**Product**
A treadmill gait trainer for rehabilitation clinics. Powered leg supports move the hips, knees and ankles of patients who can't yet walk alone. Today two therapists move the legs by hand and tire within minutes.

**Patients and training**
- 1.5 to 1.9 m tall, up to 140 kg
- Hip 15° back to 35° forward, knee 0 to 65°, ankle 20° each way
- Walking at 0.5 to 2.5 km/h, one stride in as little as 1.5 s
- Walking surface at least 700 x 1,800 mm
- Relieves the patient of 10 to 60 kg, and keeps doing so as the body rises and sinks
- Six hours of walking a day

**Getting in and out**
- A helper brings the patient in a wheelchair up to 750 mm wide; the way in carries 1,600 N
- The machine lifts the patient from the chair, and clear of the walking surface
- One therapist sets it to the next patient
- Handrails adjust from 850 to 1,050 mm above the walking surface and take 700 N

**Safety**
- If the legs give way, the patient drops 100 mm at most
- Stops within reach of patient and therapist; afterwards the legs can be moved by hand
- The patient can be lowered without mains
- IEC 60601-1

**Room**
- Ceiling at 2.5 m
- 5.5 x 2.2 m of floor in use, with 1 m free along one long side
- Up to 1,200 kg, and can be rolled within the room
- One 230 V, 16 A socket, 3,500 W

**Making**
- 30 a year
- The maker is a small builder of medical machines with machining, sheet metal, welding, painting, printing and electronics assembly. Outside firms supply castings, extrusions, mouldings, springs, gears, textiles and drives.

The designer's answer:

**1. What the heaviest and tallest patients ask**
- Thigh and shank are each about 0.245 of body height: 368 mm at 1.5 m, 466 mm at 1.9 m. Both links therefore adjust from 350 to 470 mm.
- Lifting 140 kg takes 1,373 N.
- In a 1.5 s stride the body bobs at 1.33 Hz. At about 20 mm each way it peaks at 0.17 m/s.

**2. Leave the ramp free: the legs hang on a gate**
Legs on a carriage that slides straight back would stand on the ramp. I hang them on a gate behind the patient, hinged on the right column, that opens 150°. Before it opens, the carriage goes back 220 mm and up 80 mm, and the legs move in.

Gate, carriage and legs weigh about 145 kg by estimate. Even if all of it hung at the hips, 0.98 m from the hinge line, hinges 533 mm apart would see a sideways pull of 1,422 N x 0.98 / 0.533 = 2.6 kN. Taken 12.5 mm from its seat, that bends a pin's M16 thread with 2,600 x 12.5 / 244 mm³ = 133 MPa, against 1,080 for class 12.9. An upright slot lets the latch find its place if the gate sags.

**3. Columns behind, rope in front**
Columns beside the patient would block the therapist. Mine stand behind and crank forward, so the rope hangs within 20 mm of the base's middle, between the castors. They are welded boxes of 4 mm S235, 120 x 245 mm. The left column also carries the rope's way down, 265 mm outside its middle. In its crank, 171 mm deep, even a 6.5 kN catch gives (6,500 / 2 x 567 + 6,500 x 78) / 112,000 + 6,500 x 265 / 92,000 = 40 MPa in bending, against 235, so sway matters more than strength; it has still to be worked out.

**4. Weight relief that follows the body**
A winch alone would have to follow at 0.17 m/s. The 200 W worm winch makes 8 rpm on a 58 mm radius, 0.049 m/s. So it only lifts, and fourteen 5 kg plates do the following. Their inertia varies the relief by about 14%.
- Winch: 100 N m / 0.058 m = 1,720 N, against 1,373 N plus the spreader.
- The drum turns 49° freely on the winch's shaft. That gives 50 mm of rope for the gait, and apart from stretch it is all that a patient can drop.
- Near the top of the stack's travel a rod opens the rope clamp, so a hanging patient is always on the winch.
- Spreader bar, S355, 15 mm thick, about 83 mm wide beside its hole: 1,373 / 2 x 211 / 3,130 mm³ = 46 MPa, and 219 MPa in a 6.5 kN catch, against 355.

**5. Hip and knee drives**
The machine's thigh, shank and foot weigh about 9.6, 8.3 and 1.5 kg. I place them at knee, ankle and sole, and add a 22 kg human leg at 0.45 m. Held straight at 35°: 23.7 kg m x 9.81 x sin 35° = 133 N m.
- A 1.27 N m motor straight on a 100:1 reducer gives 1.27 x 100 x 0.7 = 89 N m, too little. A 2:1 toothed belt doubles that, and the reducer's 140 N m mean rating then governs. The belt also frees the hollow shaft for an encoder driven by the link itself.
- Knee, worked out the same way: 7.1 kg m x 9.81 x sin 46° = 50 N m at the stride's furthest swing back; the drive is rated at 60 N m. With hip and knee both at the end of the ranges asked for, the shank is 80° back and asks 69 N m, within the 127 N m peak.
- Speeds in a 1.5 s stride: hip 112°/s of 150, knee 176°/s of 288, ankle 72°/s of 200.
- The joints have no brakes, so a therapist can move them after a stop.

**6. Keep body weight off the ankle drive**
If the whole sole met the belt, 130 kg at the toe would ask 130 x 9.81 x 0.185 = 236 N m. The drive gives 24 rated and 54 peak. So only a rubber tread 72 mm long, under the ankle's axis, touches the belt: 130 x 9.81 x 0.036 = 46 N m at its end. That is still above the rating, so the controller must limit ankle torque in the stance.

**7. Fitting the machine to the body**
- Each link is two 6061 plates sliding on two size 15 rails. At the hip's 204 N m peak, block pairs 50 mm apart carry 204 / 0.05 / 2 = 2 kN each, against 9.4 kN static.
- Motors set leg length and carriage height, a crank the depth, handwheels the width: 396 to 606 mm between the hip covers.
- The pelvis floats 30 mm each way on two springs. They carry 2 x 3.9 N/mm x 95 mm = 740 N, about the weight of the legs, the pads and the plate that carries them.
- The hip axes lie 0.87 m in front of the depth slide's blocks. Four size 30 long blocks share about 1 kN m by estimate; each takes 0.9.

**8. Treadmill and ramp**
- The belt is 800 mm wide with 2,080 mm open. The motor gives 7 N m x 4 / 0.046 m = 610 N at the belt; friction at 0.3 needs 412 N.
- The walking surface is 278 mm up, above rails and castors. A 1 in 10 ramp would make the machine 6.4 m long, so it slopes 11.7°, about 1 in 5.
- Cross members lie under beams and rails, which run through uncut.

**9. Making thirty a year**
- *Frame:* a base of sawn tube, and above it laser-cut cheeks and rolled straps, welded and powder coated. Walls thinner than their screws get rivet nuts or backing plates.
- *Carriage and legs:* mostly milled 6061, anodised, with inside corners rounded for the cutter.
- *Leg covers:* printed PA12, 2.5 mm walls, because most of the shapes are curved and handed.
- *Tower and case covers, cabinet ends:* vacuum-formed ABS with 1° draft.
- *Reamed sets:* carriage cheeks with saddles, and foot arms with foot bars. Each set is numbered and stays together.
- *Bought:* motors, reducers, winch, rails, screws, belts, rope clamp, hooks, and the electronics except the leg boards.

**10. Cables and stopping**
The legs' looms run through the right base beam and column, round the gate's hinge, then in a conduit to each hip and loops to knee and ankle. Spiral leads in the front posts follow the handrails, and run on to the stops tied under the rails. Handrail and pendant stops halt everything; the gate and latch switches stop only the gait, so the hoist still works with the gate open. A 24 V battery lowers the patient without mains. Without any current, 52 turns of the winch's handwheel lower him 100 mm.

**11. Assembly and service**
1. Weld the base; fit castors and cabinet.
2. Bolt on hoop, side frames, upper columns and top beam.
3. Fit tower, winch, battery case and sheaves.
4. Fit the treadmill's motor and drive; lower deck, belt and rollers in as one; tension both belts.
5. Hang the gate; build depth, height and width stages on it.
6. Build each leg aside, from the hip down, and screw it on.
7. Fit pads, handrails, monitor, spreader and rope; wire; test with a dummy.

Joint motors sit in slots, so their belts can be tensioned in place.

**12. Check against the brief**
- Volume of 30: no piece needs a mould for metal or injection; the shop's hours for a year's machines have still to be added up.
- 1.5 to 1.9 m, leg fit: met in length.
- Lift from the chair: met; 550 mm of travel down brings the rope's stop to 1,134 mm above the belt, below a seated 1.5 m patient's head at about 500 + 0.52 x 1,500 = 1,280 mm.
- Lift clear of the belt: to be tested at 1.9 m. The rope's stop rises to 1,950 mm above the insole, so a 1.9 m patient has 1,950 - 1,900 = 50 mm for shoes, head room under the stop and clearance together. A beam 100 mm lower would miss everyone above about 1.8 m; this one leaves only about 20 mm under the ceiling. If 50 mm proves too little, the rope's stop must sit higher in the spreader.
- 140 kg: met by hoist and spreader.
- Joint ranges: met; 25/75°, 5/85° and 25/25°, with the stops 1.5° beyond. Covers and cuffs end the outer travel sooner, beyond the ranges asked for.
- Stride time: joint speeds met; the torque to swing the heaviest legs at that pace is to be tested. Speed: met at the top, as 1,500 rpm / 4 gives 6.5 km/h; smoothness at 0.5 km/h to be tested.
- Walking surface: met, 800 x 2,080 mm.
- Relief: met, 5 to 70 kg.
- Drop: 50 mm of free rope for the gait's 40; with the stretch of rope and harness it is to be tested against the 100 mm, as is the catch force, estimated at 5.5 to 6.5 kN. With 70 mm of free rope a springy 6.5 kN catch would add 2 x 1,373 x 70 / (6,500 - 2 x 1,373) = 51 mm: a miss. The model shows only the harness's straps yet; the harness must be so stiff that it and the rope stretch by no more than the other 50, at 2 x 1,373 x 100 / 50 = 5.5 kN; a drop with the dummy must show it.
- Six hours a day: to be tested.
- Wheelchair: met, about 950 mm between handrails. Ramp load: with all of it in a rib's middle, 1,600 N x 1,176 mm / 4 / 5,100 mm³ = 92 MPa, against 240 for 6061-T6; the 4 mm sheet between the ribs is to be tested. The rear plate isn't shown to carry a chair: under two 800 N wheels 600 mm apart, it and its guard would sag about 7 mm even as one 10 mm sheet, with 6 mm over the belt. It needs a rib behind the roller.
- Handrails: height met, 757 to 1,182 mm, but with the legs set wide the left rail's arms must be swung out to clear the hip motor. With 700 N on one raised post: 700 x 535 / 3,900 mm³ = 96 MPa, where 304 yields at 205; the clamps' grip under that load is to be tested.
- One therapist: to be tested.
- Stops: provided; those on the handrails lie 0.28 and 0.38 m in front of the rope. At 1.5 m an arm measures about 0.44 x 1.5 = 0.66 m, so beside the front posts, at 0.58 and 0.68 m, they would be out of reach or nearly so. A short patient's reach is still to be tested. Free legs, lowering without mains: provided, to be tested. IEC 60601-1: to be tested.
- Ceiling: met, 2.48 m. Floor: met, 4.85 x 1.98 m; the open gate reaches about 0.7 m past the battery case.
- Mass: 950 kg estimated; the drawn pieces add up to nearer 1,090. Even the higher sum leaves 110 kg for what isn't drawn yet: met by estimate, to be weighed. Four 300 kg castors carry the frame, twelve small ones the cases; the ramp rests on the floor. While the machine is rolled, an 8 m ratchet strap that comes with it holds the ramp up: it is tied round both columns above the gate and passes under the ramp behind the last rib.
- 3,500 W: to be tested. The supplies and the treadmill's motor add up to 2,000 + 500 + 1,100 = 3,600 W before losses, but shouldn't peak together. The computer must cap the joint drives so that the inlet never draws more; the model shows no such control yet.

On the ramp a loaded chair pulls back with 1,600 x sin 11.7° = 324 N, too much for many helpers. So a hand winch with a self-locking worm and 5 m of strap comes with the machine. Slung round the hoop's bar, it draws the chair up and lets it down, which is to be tested with a loaded chair. Neither this winch nor the ratchet strap is drawn yet.

Thighs outside 124 to 172 mm deep, and calves outside 94 to 142 mm, sit off the joints' line. At 140 kg a thigh can be 700 / 3.14 = 223 mm deep: **missed**. The thigh cuff's rod must sit (223 - 172) / 2 = 26 mm further back, on a longer stem. How its ear and clamp then pass the shank's when the knee bends fully has still to be worked out, and the model doesn't have it. It holds up the release. The chest straps close round 1.25 m; heavy patients' girth must be checked, and the straps lengthened if need be.

Still open: the hip can't hold the heaviest leg straight out at 75°, which asks 23.7 x 9.81 x sin 75° = 225 N m against a peak of 204. Before release, the controller must keep a straight leg lower, or the stop must come in.

design.py (build123d, millimetres) builds the pieces and their assembly, and ends with product, the parts list, where each made piece names the folder of its shop programs. Part 1 of 7:

FILE: design.py
"""Treadmill gait trainer with two powered legs. x: the patient's left, y: to the rear, z: up."""

import functools
import math
from contextlib import contextmanager
from typing import NamedTuple

from build123d import *


# Frame
FRAME_X, BEAM_W, BOX_T = 620, 120, 4  # middle of the side members; width and wall of their boxes
BASE_LOW, BASE_TOP, SIDE_TOP = 95, 215, 315
BASE_FRONT, BASE_REAR = -1370, 1570
CROSS_W, CROSS_H, CROSS_AT = 100, 60, (-1310, 560, 1510)
CASTOR_AT = (-985, 1250)
FOOT_SPLICE, COLUMN_SPLICE, JOINING_AT = -925, 1376, (-1153, 345)
COLUMN_FRONT, COLUMN_REAR, COLUMN_KNEE = 525, 770, 800
HEAD_FRONT, HEAD_REAR, HEAD_LOW, HEAD_ARCH, HEAD_TOP = -110, 210, 2278, 2345, 2468
HOOP_Y, HOOP_Z, HOOP_LEAN, HOOP_DEEP, HOOP_HIGH, HOOP_BAR = -1388, 400, 10.5, 132, 769, 91
LOOM_UP, LOOM_FORE, LOOM_TOWER, LOOM_CASE, LOOM_Z, LOOM_OUT = 500, -1060, 660, 730, 155, (-32, 1000)  # cable ways
POST_AT, POST_D, POST_HIGH, SLIDER_D = (-570, 225), 76.1, 560, 45
COLLAR_Z, COLLAR_H, SWING_Z, SWING_R, HANDRAIL_Z, HANDRAIL_D, HANDRAIL_L = 590, 20, 815, 130, 925, 38, 910  # above the side beam
SWING_ANGLE = {1: 180, -1: -47}  # as each handrail's arms are set
POLE_Y, PEDESTAL_TOP, POLE_TOP, MONITOR_AT, MONITOR_W, MONITOR_H = -1467, 1325, 1800, (165, -1385, 1710), 690, 328

# Treadmill
TRACK_X, TRACK_FRONT, TRACK_REAR = 480, -1265, 1560
DECK_FRONT, DECK_REAR, DECK_TOP, DECK_T, MOUNT_AT = -812, 1345, 275, 25, (-700, 300, 1250)
ROLLER_AT, ROLLER_D, ROLLER_T, ROLLER_L, BELT_W, BELT_T = (-900, 1400), 88.9, 3.2, 820, 800, 3
STRIP_IN, STRIP_OUT, STRIP_TOP, HOOD_REAR, HOOD_TOP, HOOD_SEAM = 452, 552, 290, -790, 365, (393, 415)
BELT_MOTOR_Y, BELT_MOTOR_Z, ROLLER_PULLEY_D, FLYWHEEL_PULLEY_D, RIBBED_X, RAIL_T = -1112, 190, 160, 40, 429, 2.5
RIBS, RIB_PITCH, RIB_DEPTH, RIB_ANGLE = 12, 2.34, 2.2, 40  # ISO 9982, profile PJ
RAMP_W, RAMP_L, RAMP_SLOPE, RAMP_RIBS = 1200, 1100, 11.7, (150, 500, 850, 1220)  # RAMP_L: the length of its skirts
TURN_DISC_Y, TURN_DISC_D = -960, 400

# Weight support
ROPE_Y, ROPE_Z, ROPE_D, SPREADER_Z, YOKE_X = 80, 2456, 8, 2020, 211
SHEAVE_R, FORK_R, LOWER_SHEAVE_Z = 50, 92, 1706  # the rope's radius; from sheave to fork block
TOWER_X, TOWER_Y, TOWER_TOP, TOWER_FOOT, TOWER_BRACKET_Y = 885, 570, 1155, 375, 600
TOWER_FRONT, TOWER_REAR, TOWER_HEEL, BAND_IN, BAND_OUT, COVER_IN, COVER_OUT = -270, 205, 420, -75, 40, -140, 115  # from the rope
SMALL_CASTOR_H, SKIN, DRAFT, RIM_GAP = 52, 3, 1, 0.3
SHELF_Z, STACK_Z, WEIGHT_T, WEIGHTS, PINNED, GUIDE_Y, STACK_LIFT, TOWER_HEAD = 300, 330, 20, 14, 6, 95, 150, 1129
DRUM_R, DRUM_Z, CLAMP_Z, HOIST_RANGE = 58, 190, 1265, (-290, 550)
TAKE_UP, DOGS, DOG_R, GROOVE_LEAD, GROOVE_DEPTH = 50, 3, 40, 8.5, 2.2  # rope that the drum's spring winds in while the winch stands; the drum's dogs and groove
TRIP_AT, TRIP_STROKE, HAND_WIND_AT, HAND_WIND_D = (-20, 12), 5, (-125, 178), 125  # the rod that opens the clamp; the winch's handwheel
SPREADER_T, YOKE_T = 15, 8
CASE_X, CASE_Y, CASE_W, CASE_L, CASE_TOP = -833, 905, 270, 530, 610

# Control cabinet
CABINET_Y, CABINET_W, CABINET_D, CABINET_END, CABINET_T = -1870, 1260, 475, 55, 2
VENT_AT, VENT_Z, VENT_D = (-550, 0, 550), 116, 135

# Gate and carriage
HINGE_Y, GATE_LOW, GATE_TOP, GATE_END, GATE_TUBE, STILE_X, LATCH_Z, LATCH_PULL = 842, 812, 1300, 548, 60, 270, 1150, 16
GATE_SWING = 150
CAGE_FRONT, CAGE_REAR, DEPTH_Z, BAR_Z, BAR_X, BAR_W, DEPTH_TRAVEL = 887, 1229, 1128, (1005, 1140), 152, 70, 220
CHEEK_IN, CHEEK_OUT, CHEEK_LOW, CHEEK_TOP = 100, 115, 1018, 1230
FRONT_Y, FRONT_LOW, FRONT_TOP, UPRIGHT_RAIL_X, HEIGHT_TRAVEL, FLOAT_TRAVEL = 530, 865, 1440, 85, 250, 30
SLIDER_Z, FREE_Z, BRIDGE_Z, SPRING_X = 920, (1030, 1110), 1160, 38
JACK_Y, JACK_Z, HEIGHT_WHEEL_X = 565, 1397, 240
PELVIC_Y, WIDTH_RAIL_Z, WIDTH_Y, WIDTH_Z, WIDTH_NUT_X, WIDTH_BLOCK_X, WIDTH_TRAVEL = 448, (1100, 1220), 433, 1316, 153, 235, (-40, 65)
PELVIC_PAD, BACK_PAD = (380, 180, 245, 1165), (200, 182, 325, 1444)  # wide, high, y of its back, z of its middle
LEAD = 4  # Tr16 x 4
# Profile rails: wide, high; carriage top, wide, long; its holes along, across; thread; the level of the rail's screws, and their pitch
RAILS = {15: (15, 15, 28, 34, 61.4, 26, 26, 4, 9.7, 60), "15 short": (15, 12.5, 24, 34, 40.1, 0, 26, 4, 7.2, 60),
         20: (20, 17.5, 30, 44, 77.5, 36, 32, 5, 9, 60), 30: (28, 26, 45, 60, 120.4, 60, 40, 8, 14, 80)}

# Legs, from each joint's axis: x = 0 is the seat of its reducer
LEG_X, HIP_Z, LINK_L, LINK_TRAVEL = 290, 1075, 350, 120
HIP_RANGE, KNEE_RANGE, ANKLE_RANGE, FOOT_RANGE = (-25, 75), (-5, 85), (-25, 25), 10
PLATE_T, CARRIER_R, LINK_X, HUB_X, SPACER_L, ARM_T, STOP_R = 10, 72, -38, -21, 44, 6, 64
LINK_W, SLIDER_W, LINK_END, RAIL_Y, BLOCK_Z = 100, 112, -282, 36, (-91, -141)
HIP_PLATE_T, LINK_BACK, RIB_W, RIB_H, RIB_Z = 30, -42, 10, 20, (-285, -163)  # what keeps a leg stiff sideways: the hip plate behind its joint, the link's inner face, the sliders' ribs
MOTOR_ANGLE, BELT_PITCH = 30, 5  # HTD 5M
BELTS = {"hip": (60, 30, 116), "knee": (60, 24, 102), "ankle": (30, 20, 60)}  # teeth of the reducer's pulley, the motor's, the belt
RATIOS = {"hip": 100, "knee": 50, "ankle": 100}
ANKLE_X, FOOT_X, SOLE_Z = -52, -160, -78
CUFFS = {"thigh": (85, 70, -232), "shank": (70, 56, -112), "ankle": (70, 56, -270)}  # from the link's line to the shell's back, height, below the upper joint
CRADLES, CRADLE_ANGLE = {"thigh": (42, 78), "shank": (34, 64)}, 40  # half the width at the root and at the tip of a shell's wings
STEMS = {"thigh": (12, 1), "shank": (0, -1), "ankle": (0, 1)}  # how far the stem lies above the cuff's middle, and whether the rod is above or below it
ROD_D, ROD_BACK, ROD_SPIGOT, ROD_COLLAR = 20, 36, 18, 34  # the cuffs' rods, and how far behind its cuff each lies
STEM_D, STEM_OFFSET, STEM_FLANGE_T, CLAMP_HALF = 16, 20, 5, 16
CUFF_T, BAND_T, LINER_T, ANKLE_LINER_T, SOLE_T, INSOLE_T = 5, 3, 6, 20, 4, 4
FOOT_BAR_T, TREAD_T, TREAD_HALF = 10, 6, 36
WALL = 2.5
EDGE_BREAK = 0.3  # on the cut edges of large sheet pieces that a hand meets
WINDOW_FROM = 60  # a round hole of this size is a window, and has its edges broken too

# ---------------------------------------------------------------- sketches and features

WAYS = {"+x": Vector(1, 0, 0), "-x": Vector(-1, 0, 0), "+y": Vector(0, 1, 0), "-y": Vector(0, -1, 0), "+z": Vector(0, 0, 1), "-z": Vector(0, 0, -1)}
PITCH = {2.5: 0.45, 3: 0.5, 4: 0.7, 5: 0.8, 6: 1, 8: 1.25, 10: 1.5, 12: 1.75, 16: 2}
CLEARANCE = {2.5: 2.9, 3: 3.4, 4: 4.5, 5: 5.5, 6: 6.6, 8: 9, 10: 11, 12: 13.5}  # ISO 273, medium
COUNTERBORE = {2.5: 5.2, 3: 6.5, 4: 8.2, 5: 10.2, 6: 11.2, 8: 15, 10: 18}
HEADS = {"ISO4762": {2.5: (4.5, 2.5, 2), 3: (5.5, 3, 2.5), 4: (7, 4, 3), 5: (8.5, 5, 4), 6: (10, 6, 5), 8: (13, 8, 6), 10: (16, 10, 8)},
         "ISO7380": {3: (5.7, 1.65, 2), 4: (7.6, 2.2, 2.5), 5: (9.5, 2.75, 3), 6: (10.5, 3.3, 4), 8: (14, 4.4, 5), 10: (17.5, 5.5, 6)}}  # across, high, key
CAP, BUTTON, GRUB, SUNK, DOWEL = *HEADS, "ISO4026", "ISO10642", "ISO2338"
SCREW_NAMES = {CAP: "Cap", BUTTON: "Button", GRUB: "Set", SUNK: "Countersunk"}  # those on legs, carriage, rollers and sheaves go in with thread lock
RIVET_NUTS = {4: (6, 8), 5: (7, 9), 6: (9, 11), 8: (11, 13), 10: (13, 16)}  # hole, length when set


def across(axis, level):
    """The sketch plane square to an axis: (y, z) on x, (x, z) on y, (x, y) on z."""
    return {"x": Plane.YZ.offset(level), "y": Plane.XZ.offset(-level), "z": Plane.XY.offset(level)}[axis]


def polar(radius, angle, centre=(0, 0)):
    return centre[0] + radius * math.cos(math.radians(angle)), centre[1] + radius * math.sin(math.radians(angle))


def ring(diameter, count, start=0, centre=(0, 0)):
    return [polar(diameter / 2, start + 360 * k / count, centre) for k in range(count)]


def grid(us, vs):
    return [(u, v) for u in us for v in vs]


def both(value, centre=0):
    return centre + value, centre - value


def row(count, pitch, centre=0):
    return [centre + pitch * (k - (count - 1) / 2) for k in range(count)]


def flipped(points):
    """The other half of an outline that is symmetric about v."""
    return [(-p[0], *p[1:]) for p in points[::-1]]


def outline(points):
    """A face through corners (u, v), or (u, v, radius) where the corner is rounded."""
    spots, turns = [Vector(*p[:2]) for p in points], []
    for k, (spot, point) in enumerate(zip(spots, points)):
        back, on = (spots[k - 1] - spot).normalized(), (spots[(k + 1) % len(spots)] - spot).normalized()
        radius, half = point[2] if len(point) > 2 else 0, math.radians(back.get_angle(on)) / 2
        reach = radius / math.tan(half)
        turns.append((spot + back * reach, spot + (back + on).normalized() * radius * (1 / math.sin(half) - 1), spot + on * reach) if radius else (spot,))
    edges = []
    for turn, following in zip(turns, turns[1:] + turns[:1]):
        edges += [Edge.make_three_point_arc(*turn)] if len(turn) == 3 else []
        if (following[0] - turn[-1]).length > 1e-6:
            edges.append(Edge.make_line(turn[-1], following[0]))
    return Face(Wire(edges))


def inset(points, by, closed=True):
    """The same corners moved to the left of their way round (inward, if they run anticlockwise)."""
    spots, moved = [Vector(*p[:2]) for p in points], []
    for k, (spot, point) in enumerate(zip(spots, points)):
        into, out = (spot - spots[k - 1]).normalized(), (spots[(k + 1) % len(spots)] - spot).normalized()
        if not closed and k in (0, len(spots) - 1):
            into = out = out if k == 0 else into
        shift = Vector(-into.Y - out.Y, into.X + out.X) * (by / (1 + into.dot(out)))
        radius = point[2] - math.copysign(1, into.cross(out).Z) * by if len(point) > 2 and point[2] else 0
        moved.append((spot.X + shift.X, spot.Y + shift.Y, radius))
    return moved


def ribbon(path, thickness):
    """The section of a bent strip, which lies to the left of its path."""
    return outline([*path, *inset(path, thickness, closed=False)[::-1]])


def box(u0, u1, v0, v1, radius=0):
    (u0, u1), (v0, v1) = sorted((u0, u1)), sorted((v0, v1))
    return [(u0, v0, radius), (u1, v0, radius), (u1, v1, radius), (u0, v1, radius)]


def rect(*sizes):
    return outline(box(*sizes))


def disc(diameter, centre=(0, 0)):
    return Face(Wire.make_circle(diameter / 2, Plane(origin=(*centre, 0))))


def hull(first, r1, second, r2):
    """Two circles and their tangents."""
    span = math.dist(first, second)
    way, spread = math.degrees(math.atan2(second[1] - first[1], second[0] - first[0])), math.degrees(math.acos((r1 - r2) / span))
    a, b, c, d = polar(r1, way + spread, first), polar(r1, way - spread, first), polar(r2, way - spread, second), polar(r2, way + spread, second)
    return Face(Wire([Edge.make_three_point_arc(a, polar(r1, way + 180, first), b), Edge.make_line(b, c), Edge.make_three_point_arc(c, polar(r2, way, second), d), Edge.make_line(d, a)]))


def arc_slot(radius, start, end, width, centre=(0, 0)):
    half, middle = width / 2, (start + end) / 2
    a, b, c, d = (polar(radius + side, angle, centre) for side, angle in ((half, start), (half, end), (-half, end), (-half, start)))
    tips = polar(half, end + 90, polar(radius, end, centre)), polar(half, start - 90, polar(radius, start, centre))
    return Face(Wire([Edge.make_three_point_arc(*p) for p in ((a, polar(radius + half, middle, centre), b), (b, tips[0], c), (c, polar(radius - half, middle, centre), d), (d, tips[1], a))]))


def pad(axis, start, end, *sketches, mode=Mode.ADD):
    """Extrudes sketches along an axis, from one level to another."""
    return extrude([across(axis, start) * sketch for sketch in sketches], end - start, dir=WAYS["+" + axis], mode=mode)


def pocket(axis, start, end, *sketches):
    pad(axis, start, end, *sketches, mode=Mode.SUBTRACT)


def bore(axis, start, end, diameter, spots=((0, 0),)):
    pocket(axis, start, end, *(disc(diameter, spot) for spot in spots))


def lathe(profile, at=Location(), mode=Mode.ADD):
    """Revolves a profile of (radius, z) corners about z."""
    revolve(at * (Plane.XZ * outline(profile)), Axis(at.position, at.z_axis.direction), mode=mode)


def shaft(*steps, chamfer_by=0.5, inside=0):
    """The profile of a stepped shaft from (diameter, from, to), with both ends chamfered."""
    points = [p for d, start, end in steps for p in ((d / 2, start), (d / 2, end))]
    (r0, z0), (r1, z1), c = points[0], points[-1], chamfer_by
    return [(inside / 2, z0), (r0 - c, z0), (r0, z0 + c), *points[1:-1], (r1, z1 - c), (r1 - c, z1), (inside / 2, z1)]


def box_tube(axis, start, end, width, height, wall, centre=(0, 0)):
    corners = box(*both(width / 2, centre[0]), *both(height / 2, centre[1]), 2 * wall)
    pad(axis, start, end, outline(corners))
    pocket(axis, start, end, outline(inset(corners, wall)))


def crown(section, start, end, edge, wall=0, axis="x"):
    """A smooth body that rises from start to end and draws in by edge; with wall, the room inside it. section(by) is its outline, moved in."""
    way, top = math.copysign(1, end - start), math.radians(78)
    start, end = start - way * bool(wall), end - way * wall
    levels = [(start + (end - start) * math.sin(top * k / 5) / math.sin(top), (edge - wall) * (1 - math.cos(top * k / 5)) / (1 - math.cos(top))) for k in range(6)]
    return Solid.make_loft([across(axis, level) * section(by + wall).outer_wire() for level, by in levels])


def dish(corners, axis, rim, top, edge, wall=0, draft=2):
    """A drafted body with a rounded top edge; with wall, the room inside it."""
    way = math.copysign(1, top - rim)
    depth = abs(top - rim) - wall
    sections = across(axis, rim) * outline(inset(corners, wall)), across(axis, rim + way * depth) * outline(inset(corners, wall + depth * math.tan(math.radians(draft))))
    body = Solid.make_loft([section.outer_wire() for section in sections], ruled=True)
    lid = max(body.faces(), key=lambda face: way * face.center().dot(WAYS["+" + axis]))
    return body.fillet(edge - wall, lid.edges())


def along(way, spot=(0, 0, 0)):
    """A place whose z points that way."""
    way = WAYS.get(way, way) if isinstance(way, str) else way
    return Plane(origin=spot, x_dir=(0, 1, 0) if abs(way.X) > 0.9 else (Vector(1, 0, 0) - way * way.X), z_dir=way).location


class Screws(NamedTuple):
    """One set of screws: it gives the clearance holes, the tapped holes and the screws' places."""

    standard: str
    d: float
    length: float
    way: Vector
    seats: list
    sink: float

    def moved(self, place):
        turn = Location((0, 0, 0), place.orientation)
        return self._replace(way=(turn * Pos(self.way)).position, seats=[(place * Pos(seat)).position for seat in self.seats])

    def seen_from(self, place):
        return self.moved(place.inverse())

    def mirrored(self):
        return self._replace(way=Vector(-self.way.X, self.way.Y, self.way.Z), seats=[Vector(-s.X, s.Y, s.Z) for s in self.seats])

    def only(self, *which):
        return self._replace(seats=[self.seats[k] for k in which])

    def cut(self, diameter, start, end):
        add([Solid.make_cylinder(diameter / 2, end - start, Plane(along(self.way, seat + self.way * start))) for seat in self.seats], mode=Mode.SUBTRACT)


def screws(standard, d, length, way, level, spots, sink=0):
    """Screws that point that way, with their heads bearing at a level; sink is the counterbore's depth."""
    return Screws(standard, d, length, WAYS[way], [across(way[1], level).from_local_coords(spot) for spot in spots], sink)


def clear(*sets):
    for s in sets:
        s.cut(CLEARANCE[s.d], -0.5, s.length)
        if s.sink:
            s.cut(COUNTERBORE[s.d], -s.sink, 0)
        if s.standard == SUNK:
            add([Solid.make_cone(1.12 * s.d, s.d / 2, 0.62 * s.d, Plane(along(s.way, seat))) for seat in s.seats], mode=Mode.SUBTRACT)


def reamed(*sets):
    """Holes for dowels, H7; a blind one ends in the drill's point."""
    for s in sets:
        s.cut(s.d, 0, s.length + 2)
        add([Solid.make_cone(s.d / 2 - 0.1, 0, 0.3 * (s.d - 0.2), Plane(along(s.way, seat + s.way * (s.length + 2)))) for seat in s.seats], mode=Mode.SUBTRACT)


def tapped(*sets):
    """Tapped right through a plate or a wall."""
    for s in sets:
        s.cut(s.d, -5 * (s.standard == GRUB), s.length + 12)


def nutted(*sets):
    """Holes for rivet nuts, where a wall is thinner than the screw."""
    for s in sets:
        s.cut(RIVET_NUTS[s.d][0], 0, s.length + 4)


def blind(*sets):
    """Tapped 1.5 pitches past the screw's tip, and drilled 2 pitches further."""
    for s in sets:
        s.cut(s.d, 0, s.length + 3.5 * PITCH[s.d])


def threads(d, way, level, spots, depth, male=False, pitch=None):
    """Threads of a bought unit: holes are cut, and both kinds are listed."""
    holes = screws(CAP, d, depth, way, level, spots)
    if not male:
        holes.cut(d, 0, depth)
    LISTED.extend({"male": male, "d": d, "pitch": pitch or PITCH[d], "from": list(s), "to": list(s + holes.way * depth)} for s in holes.seats)


def stud(d, start, end):
    """Lists the thread on the end of a turned piece."""
    threads(d, "+z" if end > start else "-z", start, [(0, 0)], abs(end - start), male=True)


# ---------------------------------------------------------------- the parts list

PIECES, MAKERS, LISTED = {}, {}, []
STEEL, STRONG, SHEET, BRIGHT, STAINLESS, ALU, ALU_SHEET = "mild steel S235", "structural steel S355", "steel DC01", "steel C45", "stainless steel 304", "aluminium 6061-T6", "aluminium 5052-H32"
WHITE, GREY, DARK, BLACK, ORANGE, SILVER = "#f1eeea paint", "#9c9898 paint", "#3b3838 paint", "#1c1c1c paint", "#c4552b paint", "anodised aluminium"


def listed(name, entry):
    def register(make):
        @functools.cache
        @functools.wraps(make)
        def cached():
            LISTED.clear()
            part = make()
            if LISTED:
                entry["threads"] = list(LISTED)
            return part

        PIECES[name], MAKERS[name] = entry, cached
        return cached

    return register


def made(name, material, finish, **more):
    return listed(name, {"folder": name.lower().replace(" ", "_"), "material": material, "finish": finish, **more})


def bought(name, sold_as, finish, grams=None, material="steel", **more):
    return listed(name, {"bought": sold_as, "finish": finish, **({"material": material, "grams": grams} if grams else {}), **more})


def other_hand(make):
    shape = make()
    with BuildPart() as part:
        add(shape.mirror(Plane.YZ))
    return part.part


def edges_broken(thickness, left=lambda shape: ()):
    """Chamfers a sheet piece wherever a cut meets one of its two skins, but for small round holes and the edges that are left. as_cut gives it as it comes from laser and brake."""

    def chamfer_after(as_cut):
        def make():
            shape = as_cut()
            on_cuts, on_skins, square = [], set(), set(left(shape))
            for edges in (face.edges() for face in shape.faces()):
                if any(abs(edge.length - thickness) < 1e-3 for edge in edges):
                    on_cuts += edges
                else:
                    on_skins.update(edges)
            with BuildPart() as part:
                add(shape.solid().chamfer(EDGE_BREAK, None, [edge for edge in on_cuts if edge in on_skins and edge not in square and not (edge.is_closed and edge.length < math.pi * WINDOW_FROM)]))
            return part.part

        make.as_cut = as_cut
        return make

    return chamfer_after


def make_screw(standard, d, length):
    wide, high, key = HEADS[standard][d]
    head = [(wide / 2, 0), (wide / 2, 0.9 * high), (wide / 2 - 0.1 * high, high)] if standard == CAP else [(wide / 2, 0), (wide / 2, 0.15 * high), (0.4 * wide, 0.65 * high), (0.62 * key, high)]
    with BuildPart() as screw:
        lathe([(0, -length), (0.4 * d, -length), (d / 2, 0.1 * d - length), (d / 2, 0), *head, (0, high)])
        pocket("z", 0.45 * high, high, outline(ring(key / math.cos(math.pi / 6), 6)))
    return screw.part


def make_set_screw(d, length):
    with BuildPart() as screw:
        lathe([(0, -length), (0.4 * d, -length), (d / 2, 0.1 * d - length), (d / 2, 0), (0, 0)])
        pocket("z", -0.39 * d, 0, outline(ring(d / 2 / math.cos(math.pi / 6), 6)))
    return screw.part


def make_countersunk_screw(d, length):
    with BuildPart() as screw:
        lathe([(0, -length), (0.4 * d, -length), (d / 2, 0.1 * d - length), (d / 2, -0.62 * d), (1.12 * d, 0), (0, 0)])
        pocket("z", -0.44 * d, 0, outline(ring(0.6 * d / math.cos(math.pi / 6), 6)))
    return screw.part


def make_dowel(d, length):
    with BuildPart() as dowel:
        lathe(shaft((d, 0, length), chamfer_by=0.1 * d))
    return dowel.part


def make_rivet_nut(d):  # its thin head lies flush, and the bulge behind the wall is left off
    hole, length = RIVET_NUTS[d]
    with BuildPart() as nut:
        lathe(shaft((hole, -length, 0), chamfer_by=0.2))
        threads(d, "-z", 0, [(0, 0)], length)
    return nut.part


def make_ring(inside, outside, start, end):
    with BuildPart() as part:
        pad("z", start, end, disc(outside))
        bore("z", start, end, inside)
    return part.part

# ---------------------------------------------------------------- frame

SIDE = Pos(FRAME_X, 0, 0)
HALF, CLEAR_HALF = BEAM_W / 2, BEAM_W / 2 - BOX_T
FRAME_OUT, FRAME_IN = FRAME_X + HALF, FRAME_X - HALF
HOOP = Pos(0, HOOP_Y, HOOP_Z) * Rot(HOOP_LEAN, 0, 0)
LEAN = math.tan(math.radians(HOOP_LEAN))
HOOP_BACK = polar(HOOP_DEEP, HOOP_LEAN, (HOOP_Y, HOOP_Z))

SIDE_PATHS = ([(FOOT_SPLICE, BASE_TOP), (610, BASE_TOP, 40), (COLUMN_REAR, COLUMN_KNEE, 300), (COLUMN_REAR, COLUMN_SPLICE)],
              [(COLUMN_FRONT, COLUMN_SPLICE), (COLUMN_FRONT, COLUMN_KNEE, 300), (392, SIDE_TOP, 125), (FOOT_SPLICE, SIDE_TOP)])
CRANK_PATHS = ([(COLUMN_REAR, COLUMN_SPLICE), (COLUMN_REAR, 1495, 130), (HEAD_REAR, 2020, 130), (HEAD_REAR, HEAD_LOW)],
               [(HEAD_FRONT, HEAD_LOW), (HEAD_FRONT, 2075, 130), (COLUMN_FRONT, 1490, 130), (COLUMN_FRONT, COLUMN_SPLICE)])
FOOT_PATHS = ([(HOOP_Y, HOOP_Z), (HOOP_Y + (HOOP_Z - BASE_TOP) * LEAN, BASE_TOP, 110), (FOOT_SPLICE, BASE_TOP)],
              [(FOOT_SPLICE, SIDE_TOP), (HOOP_BACK[0] + (HOOP_BACK[1] - SIDE_TOP) * LEAN, SIDE_TOP, 45), HOOP_BACK])
HEAD_OUTER, HEAD_UNDER = [(FRAME_OUT, HEAD_LOW), (FRAME_OUT, HEAD_TOP, 80)], [(395, HEAD_ARCH, 32), (420, HEAD_LOW, 36), (FRAME_IN, HEAD_LOW)]
HEAD_PATHS = (HEAD_OUTER + flipped(HEAD_OUTER), flipped(HEAD_UNDER) + HEAD_UNDER)
HOOP_OUTER, HOOP_INNER = [(FRAME_OUT, 0), (FRAME_OUT, HOOP_HIGH, 80)], [(FRAME_IN, HOOP_HIGH - HOOP_BAR, 45), (FRAME_IN, 0)]
HOOP_PATHS = (HOOP_OUTER + flipped(HOOP_OUTER), flipped(HOOP_INNER) + HOOP_INNER)

JOINING_HOLES = grid(both(40), (162, 247))
JOINING_SCREWS = [screws(BUTTON, 10, 20, "-x", HALF + 6, [(y + u, z) for u, z in JOINING_HOLES]) for y in JOINING_AT]
FOOT_SPLICE_SCREWS = [screws(BUTTON, 10, 20, "-x", HALF, grid([y], (243, 287))) for y in both(24, FOOT_SPLICE)]  # side frame, hoop foot
COLUMN_SPLICE_SCREWS = [screws(BUTTON, 10, 20, "-x", HALF, grid((COLUMN_FRONT + 30, COLUMN_REAR - 30), [z])) for z in both(30, COLUMN_SPLICE)]  # upper, lower
FRONT_SPLICE_SCREWS = [screws(BUTTON, 5, 12, "+y", COLUMN_FRONT, spots) for spots in (grid(both(33), [COLUMN_SPLICE + 30]), grid([0], (COLUMN_SPLICE - 21, COLUMN_SPLICE - 52)))]
SPARE_SCREWS = screws(BUTTON, 10, 20, "-z", SIDE_TOP, grid(both(42), [-824]))  # they close two mounting points on each side beam
POST_SCREWS = screws(CAP, 8, 25, "-z", 8, grid(both(40), both(48)))
CASTOR_SCREWS = screws(CAP, 8, 16, "+z", -4, grid(both(30), both(38)))
CASE_BRACKET_SCREWS = screws(CAP, 10, 20, "-x", 6, grid(both(60), (130, 180)))
TOWER_BRACKET_SCREWS = screws(CAP, 10, 20, "-x", 8, grid(both(110), (120, 190)))
GATE_PLATE_SCREWS = screws(BUTTON, 10, 20, "-x", HALF + 6, grid((680, 735), (880, 1290)))
HEAD_SIDE_SCREWS = screws(BUTTON, 5, 12, "-x", FRAME_OUT, grid((HEAD_FRONT + 38, HEAD_REAR - 38), [HEAD_LOW + 9]))
HEAD_LUGS = [(0, HEAD_TOP - 14), *grid(both(537), [HEAD_TOP - 14]), *grid(both(FRAME_OUT - 14), [HEAD_LOW + 100]), *grid(both(511), [HEAD_LOW + 14])]
HEAD_COVER_SCREWS = screws(BUTTON, 5, 12, "+y", HEAD_FRONT, HEAD_LUGS)
HEAD_FRONT_SCREWS = screws(BUTTON, 5, 12, "+y", HEAD_FRONT, grid(both(FRAME_OUT - 20), [HEAD_LOW + 9]))
OUTLET_SCREWS = screws(BUTTON, 4, 10, "+z", HEAD_ARCH - 2, grid(both(135), (ROPE_Y - 85, ROPE_Y + 45)))
PEDESTAL_SCREWS = screws(CAP, 8, 16, "-z", HOOP_HIGH + 6, grid(both(105), both(42, HOOP_DEEP / 2)))
ARM_SCREWS = screws(CAP, 6, 20, "-z", 8, ring(56, 4, 45))
SPLICE_T = 10
BEAM_VENT = (-985, 155)

ROPE_FALL = Vector(0, TOWER_Y - ROPE_Y, LOWER_SHEAVE_Z + SHEAVE_R - ROPE_Z).normalized()
INNER_SHEAVE = Plane((SHEAVE_R, ROPE_Y, ROPE_Z - SHEAVE_R), (0, 0, -1), (0, -1, 0)).location * Rot(0, 0, 180)
UPPER_SHEAVE = Plane(Vector(TOWER_X - SHEAVE_R, ROPE_Y, ROPE_Z) + ROPE_FALL * SHEAVE_R, (1, 0, 0), Vector(1, 0, 0).cross(-ROPE_FALL)).location
LOWER_SHEAVE = Plane((TOWER_X, TOWER_Y - SHEAVE_R, LOWER_SHEAVE_Z), (0, 0, -1), (1, 0, 0)).location
ARM_L = {"upper": TOWER_X - SHEAVE_R - 22 - FRAME_OUT, "lower": TOWER_X - 17 - FRAME_OUT}
ARM_AT = {"upper": UPPER_SHEAVE * along("+x", (-22 - ARM_L["upper"], -FORK_R, 0)), "lower": LOWER_SHEAVE * Pos(0, -FORK_R, -17 - ARM_L["lower"])}


def make_base_beam(bracket_screws, bracket_y, loom_y):
    with BuildPart() as beam:
        box_tube("y", BASE_FRONT, BASE_REAR, BEAM_W, BASE_TOP - BASE_LOW, BOX_T, (0, (BASE_LOW + BASE_TOP) / 2))
        nutted(*JOINING_SCREWS, bracket_screws.moved(Pos(HALF, bracket_y, 0)), *(CASTOR_SCREWS.moved(Pos(0, y, BASE_LOW)) for y in CASTOR_AT))
        bore("z", BASE_TOP - 8, BASE_TOP, 50, grid([0], (LOOM_UP, LOOM_FORE)))
        bore("x", HALF - 8, HALF, 40, [(loom_y, LOOM_Z)])
        bore("x", HALF - 8, HALF, 9, [BEAM_VENT])
    return beam.part


@made("Left base beam", STEEL, WHITE)
def make_left_base_beam():
    return make_base_beam(TOWER_BRACKET_SCREWS, TOWER_BRACKET_Y, LOOM_TOWER)


@made("Right base beam", STEEL, WHITE)
def make_right_base_beam():
    return other_hand(lambda: make_base_beam(CASE_BRACKET_SCREWS, CASE_Y, LOOM_CASE))


CABINET_TIES = screws(BUTTON, 6, 60, "+y", CABINET_Y + CABINET_D - CABINET_T, grid(both(300), [75]))


BAY_GUARD_SCREWS = screws(BUTTON, 5, 12, "-z", BASE_LOW + 2, grid(row(3, 420), [CROSS_AT[0] - 2]))


def make_cross_member(*holes):
    with BuildPart() as member:
        box_tube("x", -FRAME_OUT, FRAME_OUT, CROSS_W, CROSS_H, 3, (0, BASE_LOW - CROSS_H / 2))
        nutted(*holes)
    return member.part


@made("Front cross member", STEEL, WHITE)
def make_front_cross_member():
    return make_cross_member(*(s.moved(Pos(0, -CROSS_AT[0], 0)) for s in (CABINET_TIES, BAY_GUARD_SCREWS)))


@made("Cross member", STEEL, WHITE)
def make_rear_cross_member():
    return make_cross_member()


@bought("Cross member plug", "tube plug 100 x 60", "#f1eeea plastic", 25, "HDPE")
def make_cross_member_plug():
    with BuildPart() as plug:
        pad("x", 0, 3, rect(*both(CROSS_W / 2), *both(CROSS_H / 2), 6))
        pad("x", -14, 0, rect(*both(CROSS_W / 2 - 3), *both(CROSS_H / 2 - 3), 3))
        pad("x", -10, -9, rect(*both(CROSS_W / 2 - 2.75), *both(CROSS_H / 2 - 2.75), 3.25))  # its rib bends in the tube
    return plug.part


@bought("Castor fork", "swivel castor 75 with brake, plate 80 x 100, 300 kg", "zinc steel", 520)
def make_castor_fork():
    with BuildPart() as fork:
        pad("z", -4, 0, rect(-40, 40, -50, 50, 8))
        pad("z", -17, -4, disc(62))
        pad("y", -22, 22, outline([(-26, -17), (-20, -36, 10), (36, -72, 12), (54, -56, 10), (40, -17)]))
        pocket("y", -19, 19, rect(-40, 70, -80, -19.5))
        pad("y", -19, 19, disc(10, (36, 37.5 - BASE_LOW)))
        pad("y", -14, 14, ribbon([(-62, -30), (-40, -19, 5), (-20, -19)], 2))  # brake pedal
        clear(CASTOR_SCREWS)
    return fork.part


@bought("Castor wheel", "swivel castor 75 with brake, plate 80 x 100, 300 kg", "black rubber", 260, "polyurethane")
def make_castor_wheel():
    with BuildPart() as wheel:
        lathe([(5.1, -18.5), (14, -18.5), (14, -12), (28, -12), (28, -17), (37.5, -17, 6), (37.5, 17, 6), (28, 17), (28, 12), (14, 12), (14, 18.5), (5.1, 18.5)])
    return wheel.part


def make_cheek(paths, axis, clearance=(), nuts=(), holes=()):
    """The flat side of a welded box, from the level 0 to its thickness."""
    with BuildPart() as cheek:
        pad(axis, 0, BOX_T, outline([*paths[0], *paths[1]]))
        clear(*clearance)
        nutted(*nuts)
        for d, spot in holes:
            bore(axis, 0, BOX_T, d, [spot])
    return cheek.part


def make_strap(path, axis, half, clearance=(), nuts=(), holes=()):
    """The rolled strip between two cheeks. holes: (axis, level, diameter, spot)."""
    with BuildPart() as strap:
        pad(axis, -half, half, ribbon(path, BOX_T))
        clear(*clearance)
        nutted(*nuts)
        for way, level, d, spot in holes:
            bore(way, level - 8, level + 8, d, [spot])
    return strap.part


def on_cheek(*sets):
    return [s.moved(Pos(-CLEAR_HALF, 0, 0)) for s in sets]


@made("Side frame outer cheek", STEEL, WHITE)
@edges_broken(BOX_T)
def make_side_frame_outer_cheek():
    return make_cheek(SIDE_PATHS, "x", on_cheek(FOOT_SPLICE_SCREWS[0], COLUMN_SPLICE_SCREWS[1]), on_cheek(JOINING_SCREWS[1], GATE_PLATE_SCREWS))


@made("Side frame inner cheek", STEEL, WHITE)
@edges_broken(BOX_T)
def make_side_frame_inner_cheek():
    return make_cheek(SIDE_PATHS, "x", on_cheek(FOOT_SPLICE_SCREWS[0], COLUMN_SPLICE_SCREWS[1]))


@made("Hinge side inner cheek", STEEL, WHITE)
@edges_broken(BOX_T)
def make_hinge_side_inner_cheek():
    return make_cheek(SIDE_PATHS, "x", on_cheek(FOOT_SPLICE_SCREWS[0], COLUMN_SPLICE_SCREWS[1]), on_cheek(GATE_PLATE_SCREWS))


@made("Side frame rear strap", STEEL, WHITE)
def make_side_frame_rear_strap():
    return make_strap(SIDE_PATHS[0], "x", CLEAR_HALF, holes=[("z", BASE_TOP, 50, (0, LOOM_UP)), ("y", COLUMN_REAR, 40, LOOM_OUT)])


@made("Side frame front strap", STEEL, WHITE)
def make_side_frame_front_strap():
    return make_strap(SIDE_PATHS[1], "x", CLEAR_HALF, [FRONT_SPLICE_SCREWS[1], *(POST_SCREWS.moved(Pos(0, y, SIDE_TOP)) for y in POST_AT)], [SPARE_SCREWS], holes=[("z", SIDE_TOP, 30, (0, POST_AT[0]))])


@made("Upper column cheek", STEEL, WHITE)
@edges_broken(BOX_T)
def make_upper_column_cheek():
    return make_cheek(CRANK_PATHS, "x", on_cheek(COLUMN_SPLICE_SCREWS[0]))


@made("Upper column sheave cheek", STEEL, WHITE)
@edges_broken(BOX_T)
def make_upper_column_sheave_cheek():
    return make_cheek(CRANK_PATHS, "x", on_cheek(COLUMN_SPLICE_SCREWS[0], ARM_SCREWS.moved(ARM_AT["lower"]).seen_from(SIDE)))


@made("Upper column rear strap", STEEL, WHITE)
def make_upper_column_rear_strap():
    return make_strap(CRANK_PATHS[0], "x", CLEAR_HALF)


@made("Upper column front strap", STEEL, WHITE)
def make_upper_column_front_strap():
    return make_strap(CRANK_PATHS[1], "x", CLEAR_HALF, FRONT_SPLICE_SCREWS[:1])


@made("Column head", STEEL, WHITE)
def make_column_head():  # the spigot that the top beam is screwed to
    with BuildPart() as head:
        pad("z", HEAD_LOW - 5, HEAD_LOW + 15, rect(-CLEAR_HALF, CLEAR_HALF, HEAD_FRONT + BOX_T, HEAD_REAR - BOX_T, 2))
        pocket("z", HEAD_LOW - 5, HEAD_LOW + 15, rect(-30, 30, HEAD_FRONT + 35, HEAD_REAR - 35, 15))
        front = HEAD_FRONT_SCREWS._replace(seats=HEAD_FRONT_SCREWS.seats[:1]).seen_from(SIDE)
        blind(HEAD_SIDE_SCREWS.seen_from(SIDE), front, front.moved(Pos(0, HEAD_FRONT + HEAD_REAR, 0) * Rot(0, 0, 180)).mirrored())
    return head.part


HEAD_MID, HEAD_HALF = (HEAD_FRONT + HEAD_REAR) / 2, (HEAD_REAR - HEAD_FRONT) / 2 - BOX_T
HEAD_REAR_SCREWS = screws(BUTTON, 5, 12, "-y", HEAD_REAR, grid(both(FRAME_OUT - 20), [HEAD_LOW + 9]))


@made("Top beam cover", STEEL, WHITE)
@edges_broken(BOX_T)
def make_top_beam_cover():
    return make_cheek(HEAD_PATHS, "y", [s.moved(Pos(0, -HEAD_FRONT, 0)) for s in (HEAD_COVER_SCREWS, HEAD_FRONT_SCREWS)])


@made("Top beam cheek", STEEL, WHITE)
@edges_broken(BOX_T)
def make_top_beam_cheek():
    place = Pos(0, HEAD_REAR - BOX_T, 0)
    return make_cheek(HEAD_PATHS, "y", [HEAD_REAR_SCREWS.seen_from(place)], holes=[(14, (SHEAVE_R, ROPE_Z - SHEAVE_R))])  # the key reaches the sheave's screw here


@made("Top beam outer strap", STEEL, WHITE)
def make_top_beam_outer_strap():
    place = Pos(0, HEAD_MID, 0)
    with BuildPart() as strap:
        pad("y", -HEAD_HALF, HEAD_HALF, ribbon(HEAD_PATHS[0], BOX_T))
        clear(HEAD_SIDE_SCREWS.seen_from(place), HEAD_SIDE_SCREWS.seen_from(place).mirrored())
        clear(ARM_SCREWS.moved(ARM_AT["upper"]).seen_from(place))
        pocket("z", HEAD_TOP - 84, HEAD_TOP + 1, rect(FRAME_OUT - 84, FRAME_OUT + 1, *both(8, ROPE_Y - HEAD_MID)))  # the rope leaves here
    return strap.part


@made("Top beam lower strap", STEEL, WHITE)
def make_top_beam_lower_strap():
    with BuildPart() as strap:
        pad("y", -HEAD_HALF, HEAD_HALF, ribbon(HEAD_PATHS[1], BOX_T))
        pocket("z", HEAD_ARCH - 1, HEAD_ARCH + 8, rect(-100, 110, *both(22, ROPE_Y - HEAD_MID), 6))
        nutted(OUTLET_SCREWS.moved(Pos(0, -HEAD_MID, 0)))
    return strap.part


@made("Rope outlet cover", SHEET, WHITE)
@edges_broken(2)
def make_rope_outlet_cover():
    with BuildPart() as cover:
        pad("z", HEAD_ARCH - 2, HEAD_ARCH, rect(-150, 150, ROPE_Y - 100, ROPE_Y + 60, 6))
        pocket("z", HEAD_ARCH - 2, HEAD_ARCH, rect(-85, 16, *both(16, ROPE_Y), 6))
        clear(OUTLET_SCREWS)
    return cover.part


@made("Sheave web", STEEL, WHITE)
def make_sheave_web():  # two of them carry the inner sheave between the top beam's straps
    with BuildPart() as web:
        pad("y", 0, 5, rect(-150, 160, HEAD_ARCH + BOX_T + 0.1, HEAD_TOP - BOX_T - 0.1))
        bore("y", 0, 5, CLEARANCE[6], [(SHEAVE_R, ROPE_Z - SHEAVE_R)])
    return web.part


def make_arm_backing(diameter):  # inside the wall that a sheave's arm stands on
    with BuildPart() as backing:
        pad("z", -BOX_T - 8, -BOX_T, disc(diameter))
        tapped(ARM_SCREWS)
    return backing.part


@made("Upper arm backing", STEEL, WHITE)
def make_upper_arm_backing():
    return make_arm_backing(70)


@made("Lower arm backing", STEEL, WHITE)
def make_lower_arm_backing():
    return make_arm_backing(140)


@made("Post backing", STEEL, WHITE)
def make_post_backing():  # leads a post's screws into the cheeks
    with BuildPart() as backing:
        pad("z", -BOX_T - 10, -BOX_T, rect(*both(CLEAR_HALF - 3), -65, 65, 6))
        bore("z", -BOX_T - 10, -BOX_T, 40)
        tapped(POST_SCREWS)
    return backing.part


@made("Cover lug", STEEL, WHITE)
def make_cover_lug():
    with BuildPart() as lug:
        pad("y", 0, 10, rect(-10, 10, -10, 10))
        bore("y", 0, 10, 5)
    return lug.part


@made("Hoop cheek", STEEL, WHITE)
@edges_broken(BOX_T)
def make_hoop_cheek():
    return make_cheek(HOOP_PATHS, "y")


@made("Hoop outer strap", STEEL, WHITE)
def make_hoop_outer_strap():
    return make_strap(HOOP_PATHS[0], "y", HOOP_DEEP / 2 - BOX_T, nuts=[PEDESTAL_SCREWS.moved(Pos(0, -HOOP_DEEP / 2, 0))], holes=[("z", HOOP_HIGH, 40, (0, -25))])


@made("Hoop inner strap", STEEL, WHITE)
def make_hoop_inner_strap():
    return make_strap(HOOP_PATHS[1], "y", HOOP_DEEP / 2 - BOX_T)


@made("Hoop foot outer cheek", STEEL, WHITE)
@edges_broken(BOX_T)
def make_hoop_foot_outer_cheek():
    return make_cheek(FOOT_PATHS, "x", on_cheek(FOOT_SPLICE_SCREWS[1]), on_cheek(JOINING_SCREWS[0]))


@made("Hoop foot inner cheek", STEEL, WHITE)
@edges_broken(BOX_T)
def make_hoop_foot_inner_cheek():
    return make_cheek(FOOT_PATHS, "x", on_cheek(FOOT_SPLICE_SCREWS[1]))


@made("Hoop foot lower strap", STEEL, WHITE)
def make_hoop_foot_lower_strap():
    return make_strap(FOOT_PATHS[0], "x", CLEAR_HALF, holes=[("z", BASE_TOP, 50, (0, LOOM_FORE))])


@made("Hoop foot upper strap", STEEL, WHITE)
def make_hoop_foot_upper_strap():
    return make_strap(FOOT_PATHS[1], "x", CLEAR_HALF)


@made("Joining plate", STEEL, WHITE)
def make_joining_plate():
    with BuildPart() as plate:
        pad("x", 0, 6, rect(-58, 58, 143, 266, 12))
        bore("x", 0, 6, CLEARANCE[10], JOINING_HOLES)
    return plate.part


def make_splice_plate(corners, sets, *windows):  # inside the boxes
    with BuildPart() as plate:
        pad("x", CLEAR_HALF - SPLICE_T, CLEAR_HALF, outline(corners))
        for window in windows:
            pocket("x", CLEAR_HALF - SPLICE_T, CLEAR_HALF, window)
        tapped(*sets)
    return plate.part


@made("Foot splice plate", STEEL, "zinc steel")
def make_foot_splice_plate():
    return make_splice_plate(box(*both(50, FOOT_SPLICE), BASE_TOP + 8, SIDE_TOP - 8, 8), FOOT_SPLICE_SCREWS)


@made("Column splice plate", STEEL, "zinc steel")
def make_column_splice_plate():
    return make_splice_plate(box(COLUMN_FRONT + 8, COLUMN_REAR - 8, *both(55, COLUMN_SPLICE), 8), COLUMN_SPLICE_SCREWS, rect(COLUMN_FRONT + 65, COLUMN_REAR - 65, *both(30, COLUMN_SPLICE), 15))


@made("Front splice plate", STEEL, "zinc steel")
def make_front_splice_plate():
    with BuildPart() as plate:
        pad("y", COLUMN_FRONT + BOX_T, COLUMN_FRONT + BOX_T + 8, rect(-44, 44, COLUMN_SPLICE - 66, COLUMN_SPLICE + 45, 8))
        tapped(*FRONT_SPLICE_SCREWS)
    return plate.part


# ---------------------------------------------------------------- handrails

LEVER_Y, RAIL_LIFT, STOP_Y = 52, 220, 370  # STOP_Y: from a rail's front stub back to its stop
COIL_D, COIL_TURNS, COIL_Z = 52, 10, (45, 255)  # the stop's spiral lead in each front post: 1.6 m of cable, 40 long when shut

POST_STOP_SCREW = screws(CAP, 6, 12, "-y", SLIDER_D / 2, [(0, POST_HIGH - 28 - RAIL_LIFT - 5)])  # its head meets the cap
COLLAR_SCREW = screws(CAP, 5, 20, "-z", COLLAR_Z + COLLAR_H - 8, [(0, -31)], 8)
STUB_SCREW = screws(CAP, 10, 45, "+z", SWING_Z, [(SWING_R, 0)])
HANDRAIL_SET_SCREW = screws(GRUB, 6, 6, "-x", HANDRAIL_D / 2 + 6, [(0, 0)])
STOP_BOX_SCREWS, STOP_PLUG = screws(CAP, 4, 14, "-z", 30, grid(both(20), [0])), (26, 46)


@made("Post flange", STEEL, WHITE)
def make_post_flange():
    with BuildPart() as flange:
        pad("z", 0, 8, rect(-55, 55, -63, 63, 14))
        bore("z", 0, 8, 10)
        clear(POST_SCREWS)
    return flange.part


@made("Post tube", STEEL, WHITE)
def make_post_tube():
    with BuildPart() as tube:
        add(make_ring(POST_D - 6, POST_D, 8, POST_HIGH + 12))
        POST_STOP_SCREW.cut(11, -20, 0)
    return tube.part


@made("Post cap", STEEL, WHITE)
def make_post_cap():
    with BuildPart() as cap:
        lathe(shaft((POST_D - 6.3, POST_HIGH - 28, POST_HIGH + 12), (82, POST_HIGH + 12, COLLAR_Z), chamfer_by=1, inside=SLIDER_D + 0.6))  # stock tube is up to 0.3 over its size
        blind(COLLAR_SCREW)
    return cap.part


@made("Post collar", BRIGHT, "chrome")
def make_post_collar():
    low, high = COLLAR_Z, COLLAR_Z + COLLAR_H
    with BuildPart() as collar:
        pad("z", low, high, disc(78), rect(-14, 14, 20, LEVER_Y + 10, 4))
        fillet([e for e in collar.edges().filter_by(Axis.Z) if 30 < e.center().Y < 40], 3)
        bore("z", low, high, SLIDER_D + 0.35)
        pocket("z", low, high, rect(-2.75, 2.75, 0, LEVER_Y + 11))
        bore("x", 0, 14, CLEARANCE[8], [(LEVER_Y, low + COLLAR_H / 2)])
        bore("x", -14, 0, 8, [(LEVER_Y, low + COLLAR_H / 2)])
        clear(COLLAR_SCREW)
    return collar.part


@bought("Clamp lever", "clamping lever M8 x 28 with ball handle, 120 long", "black plastic", 130)
def make_clamp_lever():
    tip = Vector(0, -105, 85)
    with BuildPart() as lever:
        lathe([(0, -28), (4, -28), (4, 0), (11, 0), (12, 36, 4), (0, 36)])
        add(Solid.make_cylinder(5, (tip - Vector(0, 0, 26)).length, Plane((0, 0, 26), z_dir=tip - Vector(0, 0, 26))))
        with Locations(tip):
            Sphere(15)
        stud(8, 0, -28)
    return lever.part


@made("Inner post", STAINLESS, "polished stainless steel")
def make_inner_post():
    with BuildPart() as post:
        add(make_ring(SLIDER_D - 6, SLIDER_D, 295, SWING_Z))
        nutted(POST_STOP_SCREW)
    return post.part


@made("Swing arm", STAINLESS, "polished stainless steel")
def make_swing_arm():
    with BuildPart() as arm:
        pad("z", SWING_Z, SWING_Z + 30, rect(-28, SWING_R + 22, -25, 25))
        bore("z", SWING_Z, SWING_Z + 30, 10)
        clear(STUB_SCREW)
    return arm.part


@bought("Cable gland", "cable gland M10 x 1.5 for cable 3 to 5, with strain relief", "nickel", 9, "brass")
def make_cable_gland():
    with BuildPart() as gland:
        pad("z", -7, 0, disc(10))
        pad("z", 0, 12, outline(ring(14.4, 6)))
        bore("z", -7, 12, 4.2)
        stud(10, 0, -7)
    return gland.part


@made("Handrail stub", STAINLESS, "polished stainless steel")
def make_handrail_stub():
    with BuildPart() as stub:
        lathe(shaft((34, 0, 45), (7.6, 45, 48), (10, 48, 60)))
        blind(STUB_SCREW.moved(Pos(-SWING_R, 0, -SWING_Z - 30)))
        stud(10, 60, 48)
    return stub.part


@made("Handrail block", ALU, SILVER)
def make_handrail_block():
    with BuildPart() as block:
        pad("y", -18, 18, rect(-26, 26, -35, 27, 3))
        bore("y", -18, 18, HANDRAIL_D + 0.5)
        bore("z", -35, -10, 10)
        tapped(HANDRAIL_SET_SCREW)
        blind(STOP_BOX_SCREWS)
    return block.part


@made("Handrail", STAINLESS, "polished stainless steel")
def make_handrail():
    return make_ring(HANDRAIL_D - 4, HANDRAIL_D, 0, HANDRAIL_L)


@bought("Handrail plug", "glue-in end cap for tube 38 x 2, stainless", "polished stainless steel", 30)
def make_handrail_plug():
    with BuildPart() as plug:
        lathe([(0, -14), (HANDRAIL_D / 2 - 2.1, -14), (HANDRAIL_D / 2 - 2.1, 0), (HANDRAIL_D / 2, 0), (HANDRAIL_D / 2, 5, 4), (0, 5)])
    return plug.part


STOP_STATION = "emergency stop station, 22 mm mushroom button, 2 NC, 24 V"


@bought("Stop box", STOP_STATION, "grey plastic", 70, "PC")
def make_stop_box():
    with BuildPart() as case:
        pad("z", 27, 55, rect(-36, 36, -36, 36, 8))
        pocket("z", 30, 55, rect(-33, 33, -33, 33, 5))
        pad("z", 40, 82, rect(8, 34, 36, 56, 4))  # its plug
        bore("z", 40, 52, 6, [STOP_PLUG])
        clear(STOP_BOX_SCREWS)
    return case.part


@bought("Stop box lid", STOP_STATION, "#e9b520 plastic", 60, "PC")
def make_stop_box_lid():
    with BuildPart() as lid:
        pad("z", 55, 86, rect(-36, 36, -36, 36, 8))
        fillet(lid.edges().group_by(Axis.Z)[-1], 3)
        pad("z", 42, 55, rect(-15, 15, -20, 20))  # contact block
    return lid.part


@bought("Stop button", STOP_STATION, "#c42a2e plastic", 30, "PC")
def make_stop_button():
    with BuildPart() as button:
        lathe([(0, 86), (14, 86), (14, 95), (29, 97), (29, 108, 6), (14, 115, 30), (0, 115)])
    return button.part


# ---------------------------------------------------------------- monitor

POLE = Pos(0, POLE_Y, PEDESTAL_TOP + 20)
POLE_SCREWS = screws(CAP, 6, 30, "-z", 12, ring(80, 4, 45))
VESA_SCREWS = screws(CAP, 4, 14, "+y", -4, grid(both(50), both(50)))  # VESA 100
ARM_REACH = math.hypot(MONITOR_AT[0], MONITOR_AT[1] - 42 - POLE_Y)
MONITOR_ARM_Z = MONITOR_AT[2] + 30
MONITOR_ARM_SCREW = screws(GRUB, 6, 6, "+x", -28.5, [(0, 15)])
KNUCKLE_SCREW = screws(CAP, 10, 45, "-z", 30, [(0, 0)])
KNUCKLE_SCREWS = screws(CAP, 6, 12, "-y", 0, grid(both(11), [-22]))


@made("Pedestal foot", STEEL, WHITE)
def make_pedestal_foot():
    with BuildPart() as foot:
        pad("z", HOOP_HIGH, HOOP_HIGH + 6, rect(-120, 120, 4, HOOP_DEEP - 4, 8))
        bore("z", HOOP_HIGH, HOOP_HIGH + 6, 50, [(0, HOOP_DEEP / 2 - 25)])
        clear(PEDESTAL_SCREWS)
    return foot.part


@made("Pedestal cheek", STEEL, WHITE)
def make_pedestal_cheek():
    front, rear = ((HOOP * Pos(0, y, HOOP_HIGH + 6)).position for y in (12, HOOP_DEEP - 8))
    with BuildPart() as cheek:
        pad("x", -4, 4, outline([(front.Y, front.Z), (rear.Y, rear.Z), (-1385, PEDESTAL_TOP), (-1592, PEDESTAL_TOP)]))
    return cheek.part


@made("Pedestal top", STEEL, WHITE)
def make_pedestal_top():
    with BuildPart() as top:
        pad("z", -20, 0, rect(-90, 90, -75, 62, 6))
        tapped(POLE_SCREWS)
    return top.part


@made("Pole socket", ALU, SILVER)
def make_pole_socket():
    with BuildPart() as socket:
        lathe(shaft((100, 0, 12), (60, 12, 95), (64, 95, 155), (60, 155, 255), chamfer_by=1))
        bore("z", 195, 255, 45.5)
        clear(POLE_SCREWS)
        tapped(MONITOR_ARM_SCREW.moved(Pos(0, 0, 210)))
    return socket.part


@made("Pole", STAINLESS, "chrome")
def make_pole():
    return make_ring(39, 45, 195, POLE_TOP - PEDESTAL_TOP - 20)


@bought("Pole cap", "glue-in end cap for tube 45 x 3, chromed", "chrome", 25, "ABS")
def make_pole_cap():
    with BuildPart() as cap:
        lathe([(0, -12), (19.4, -12), (19.4, 0), (22.5, 0), (22.5, 4, 3), (0, 4)])
    return cap.part


@made("Monitor arm", ALU, SILVER)
def make_monitor_arm():
    with BuildPart() as arm:
        pad("z", 0, 30, hull((0, 0), 33, (ARM_REACH, 0), 20))
        bore("z", 0, 30, 45.5)
        pocket("z", 0, 30, hull((58, 0), 17, (ARM_REACH - 36, 0), 11))
        tapped(MONITOR_ARM_SCREW)
        clear(KNUCKLE_SCREW.moved(Pos(ARM_REACH, 0, 0)))
    return arm.part


@made("Monitor knuckle", ALU, SILVER)
def make_monitor_knuckle():
    with BuildPart() as knuckle:
        pad("z", -44, 0, outline([(-20, 38), (-20, -20, 20), (20, -20, 20), (20, 38)]))
        blind(KNUCKLE_SCREW, KNUCKLE_SCREWS.moved(Pos(0, 42, 0)))
    return knuckle.part


@made("Monitor plate", STEEL, "zinc steel")
def make_monitor_plate():
    with BuildPart() as plate:
        pad("y", -4, 0, rect(-60, 60, -60, 60, 8))
        clear(VESA_SCREWS, KNUCKLE_SCREWS.moved(Pos(0, 0, 30)))
    return plate.part


@bought("Monitor", "touch monitor 29 inch 21:9, VESA 100, 230 V 40 W", "gloss black plastic", 5200, "ABS")
def make_monitor():
    def section(by):
        return rect(*both(MONITOR_W / 2 - by), *both(MONITOR_H / 2 - 0.6 * by), 12)

    with BuildPart() as monitor:
        pad("y", 48, 68, section(0))
        add(crown(section, 48, 0, 70, axis="y"))
        pocket("y", 66, 68, rect(*both(MONITOR_W / 2 - 12), *both(MONITOR_H / 2 - 14)))  # screen
        pocket("y", 0, 8, rect(-30, 30, -30, 30, 6))
        pocket("y", 0, 16, rect(-190, 150, -112, -72, 6))  # socket bay
        pocket("y", 0, 2, *(rect(-230, 230, z, z + 4) for z in (84, 94, 104)))  # vents
        threads(4, "+y", 0, grid(both(50), both(50)), 12)
    return monitor.part


# ---------------------------------------------------------------- treadmill

ROLLER_Z = DECK_TOP - ROLLER_D / 2
AXLE_BLOCK_SCREWS = screws(CAP, 6, 30, "-z", 20, grid(both(16), (-32, 50)), 14)
TENSION_SCREW = screws(CAP, 8, 70, "-y", 60, [(0, ROLLER_Z - BASE_TOP)])
AXLE_BLOCKS = [Pos(x, y, BASE_TOP) * Rot(0, 0, turn) for y, turn in zip(ROLLER_AT, (180, 0)) for x in both(TRACK_X)]
DECK_SCREWS = screws(BUTTON, 8, 50, "-z", STRIP_TOP, grid(both(TRACK_X), MOUNT_AT))
ROLLER_PULLEY_SCREWS = screws(CAP, 5, 20, "-z", ROLLER_L / 2 + 8, ring(64, 4))
BELT_MOTOR_SCREWS = screws(CAP, 6, 12, "-z", 112, grid((155, 315), both(78, BELT_MOTOR_Y)))
BELT_JACK_SCREW = screws(CAP, 8, 70, "-y", BELT_MOTOR_Y + 128, [(285, 125)])  # pushes the motor along its slots
FLYWHEEL_D, FLYWHEEL_BORE, FLYWHEEL_SCREW_AT, FLYWHEEL_HUB_R = 130, 17.03, 390, 28  # 17 F7: it slides onto the motor's keyed shaft, so that no pressing force meets the motor's bearings
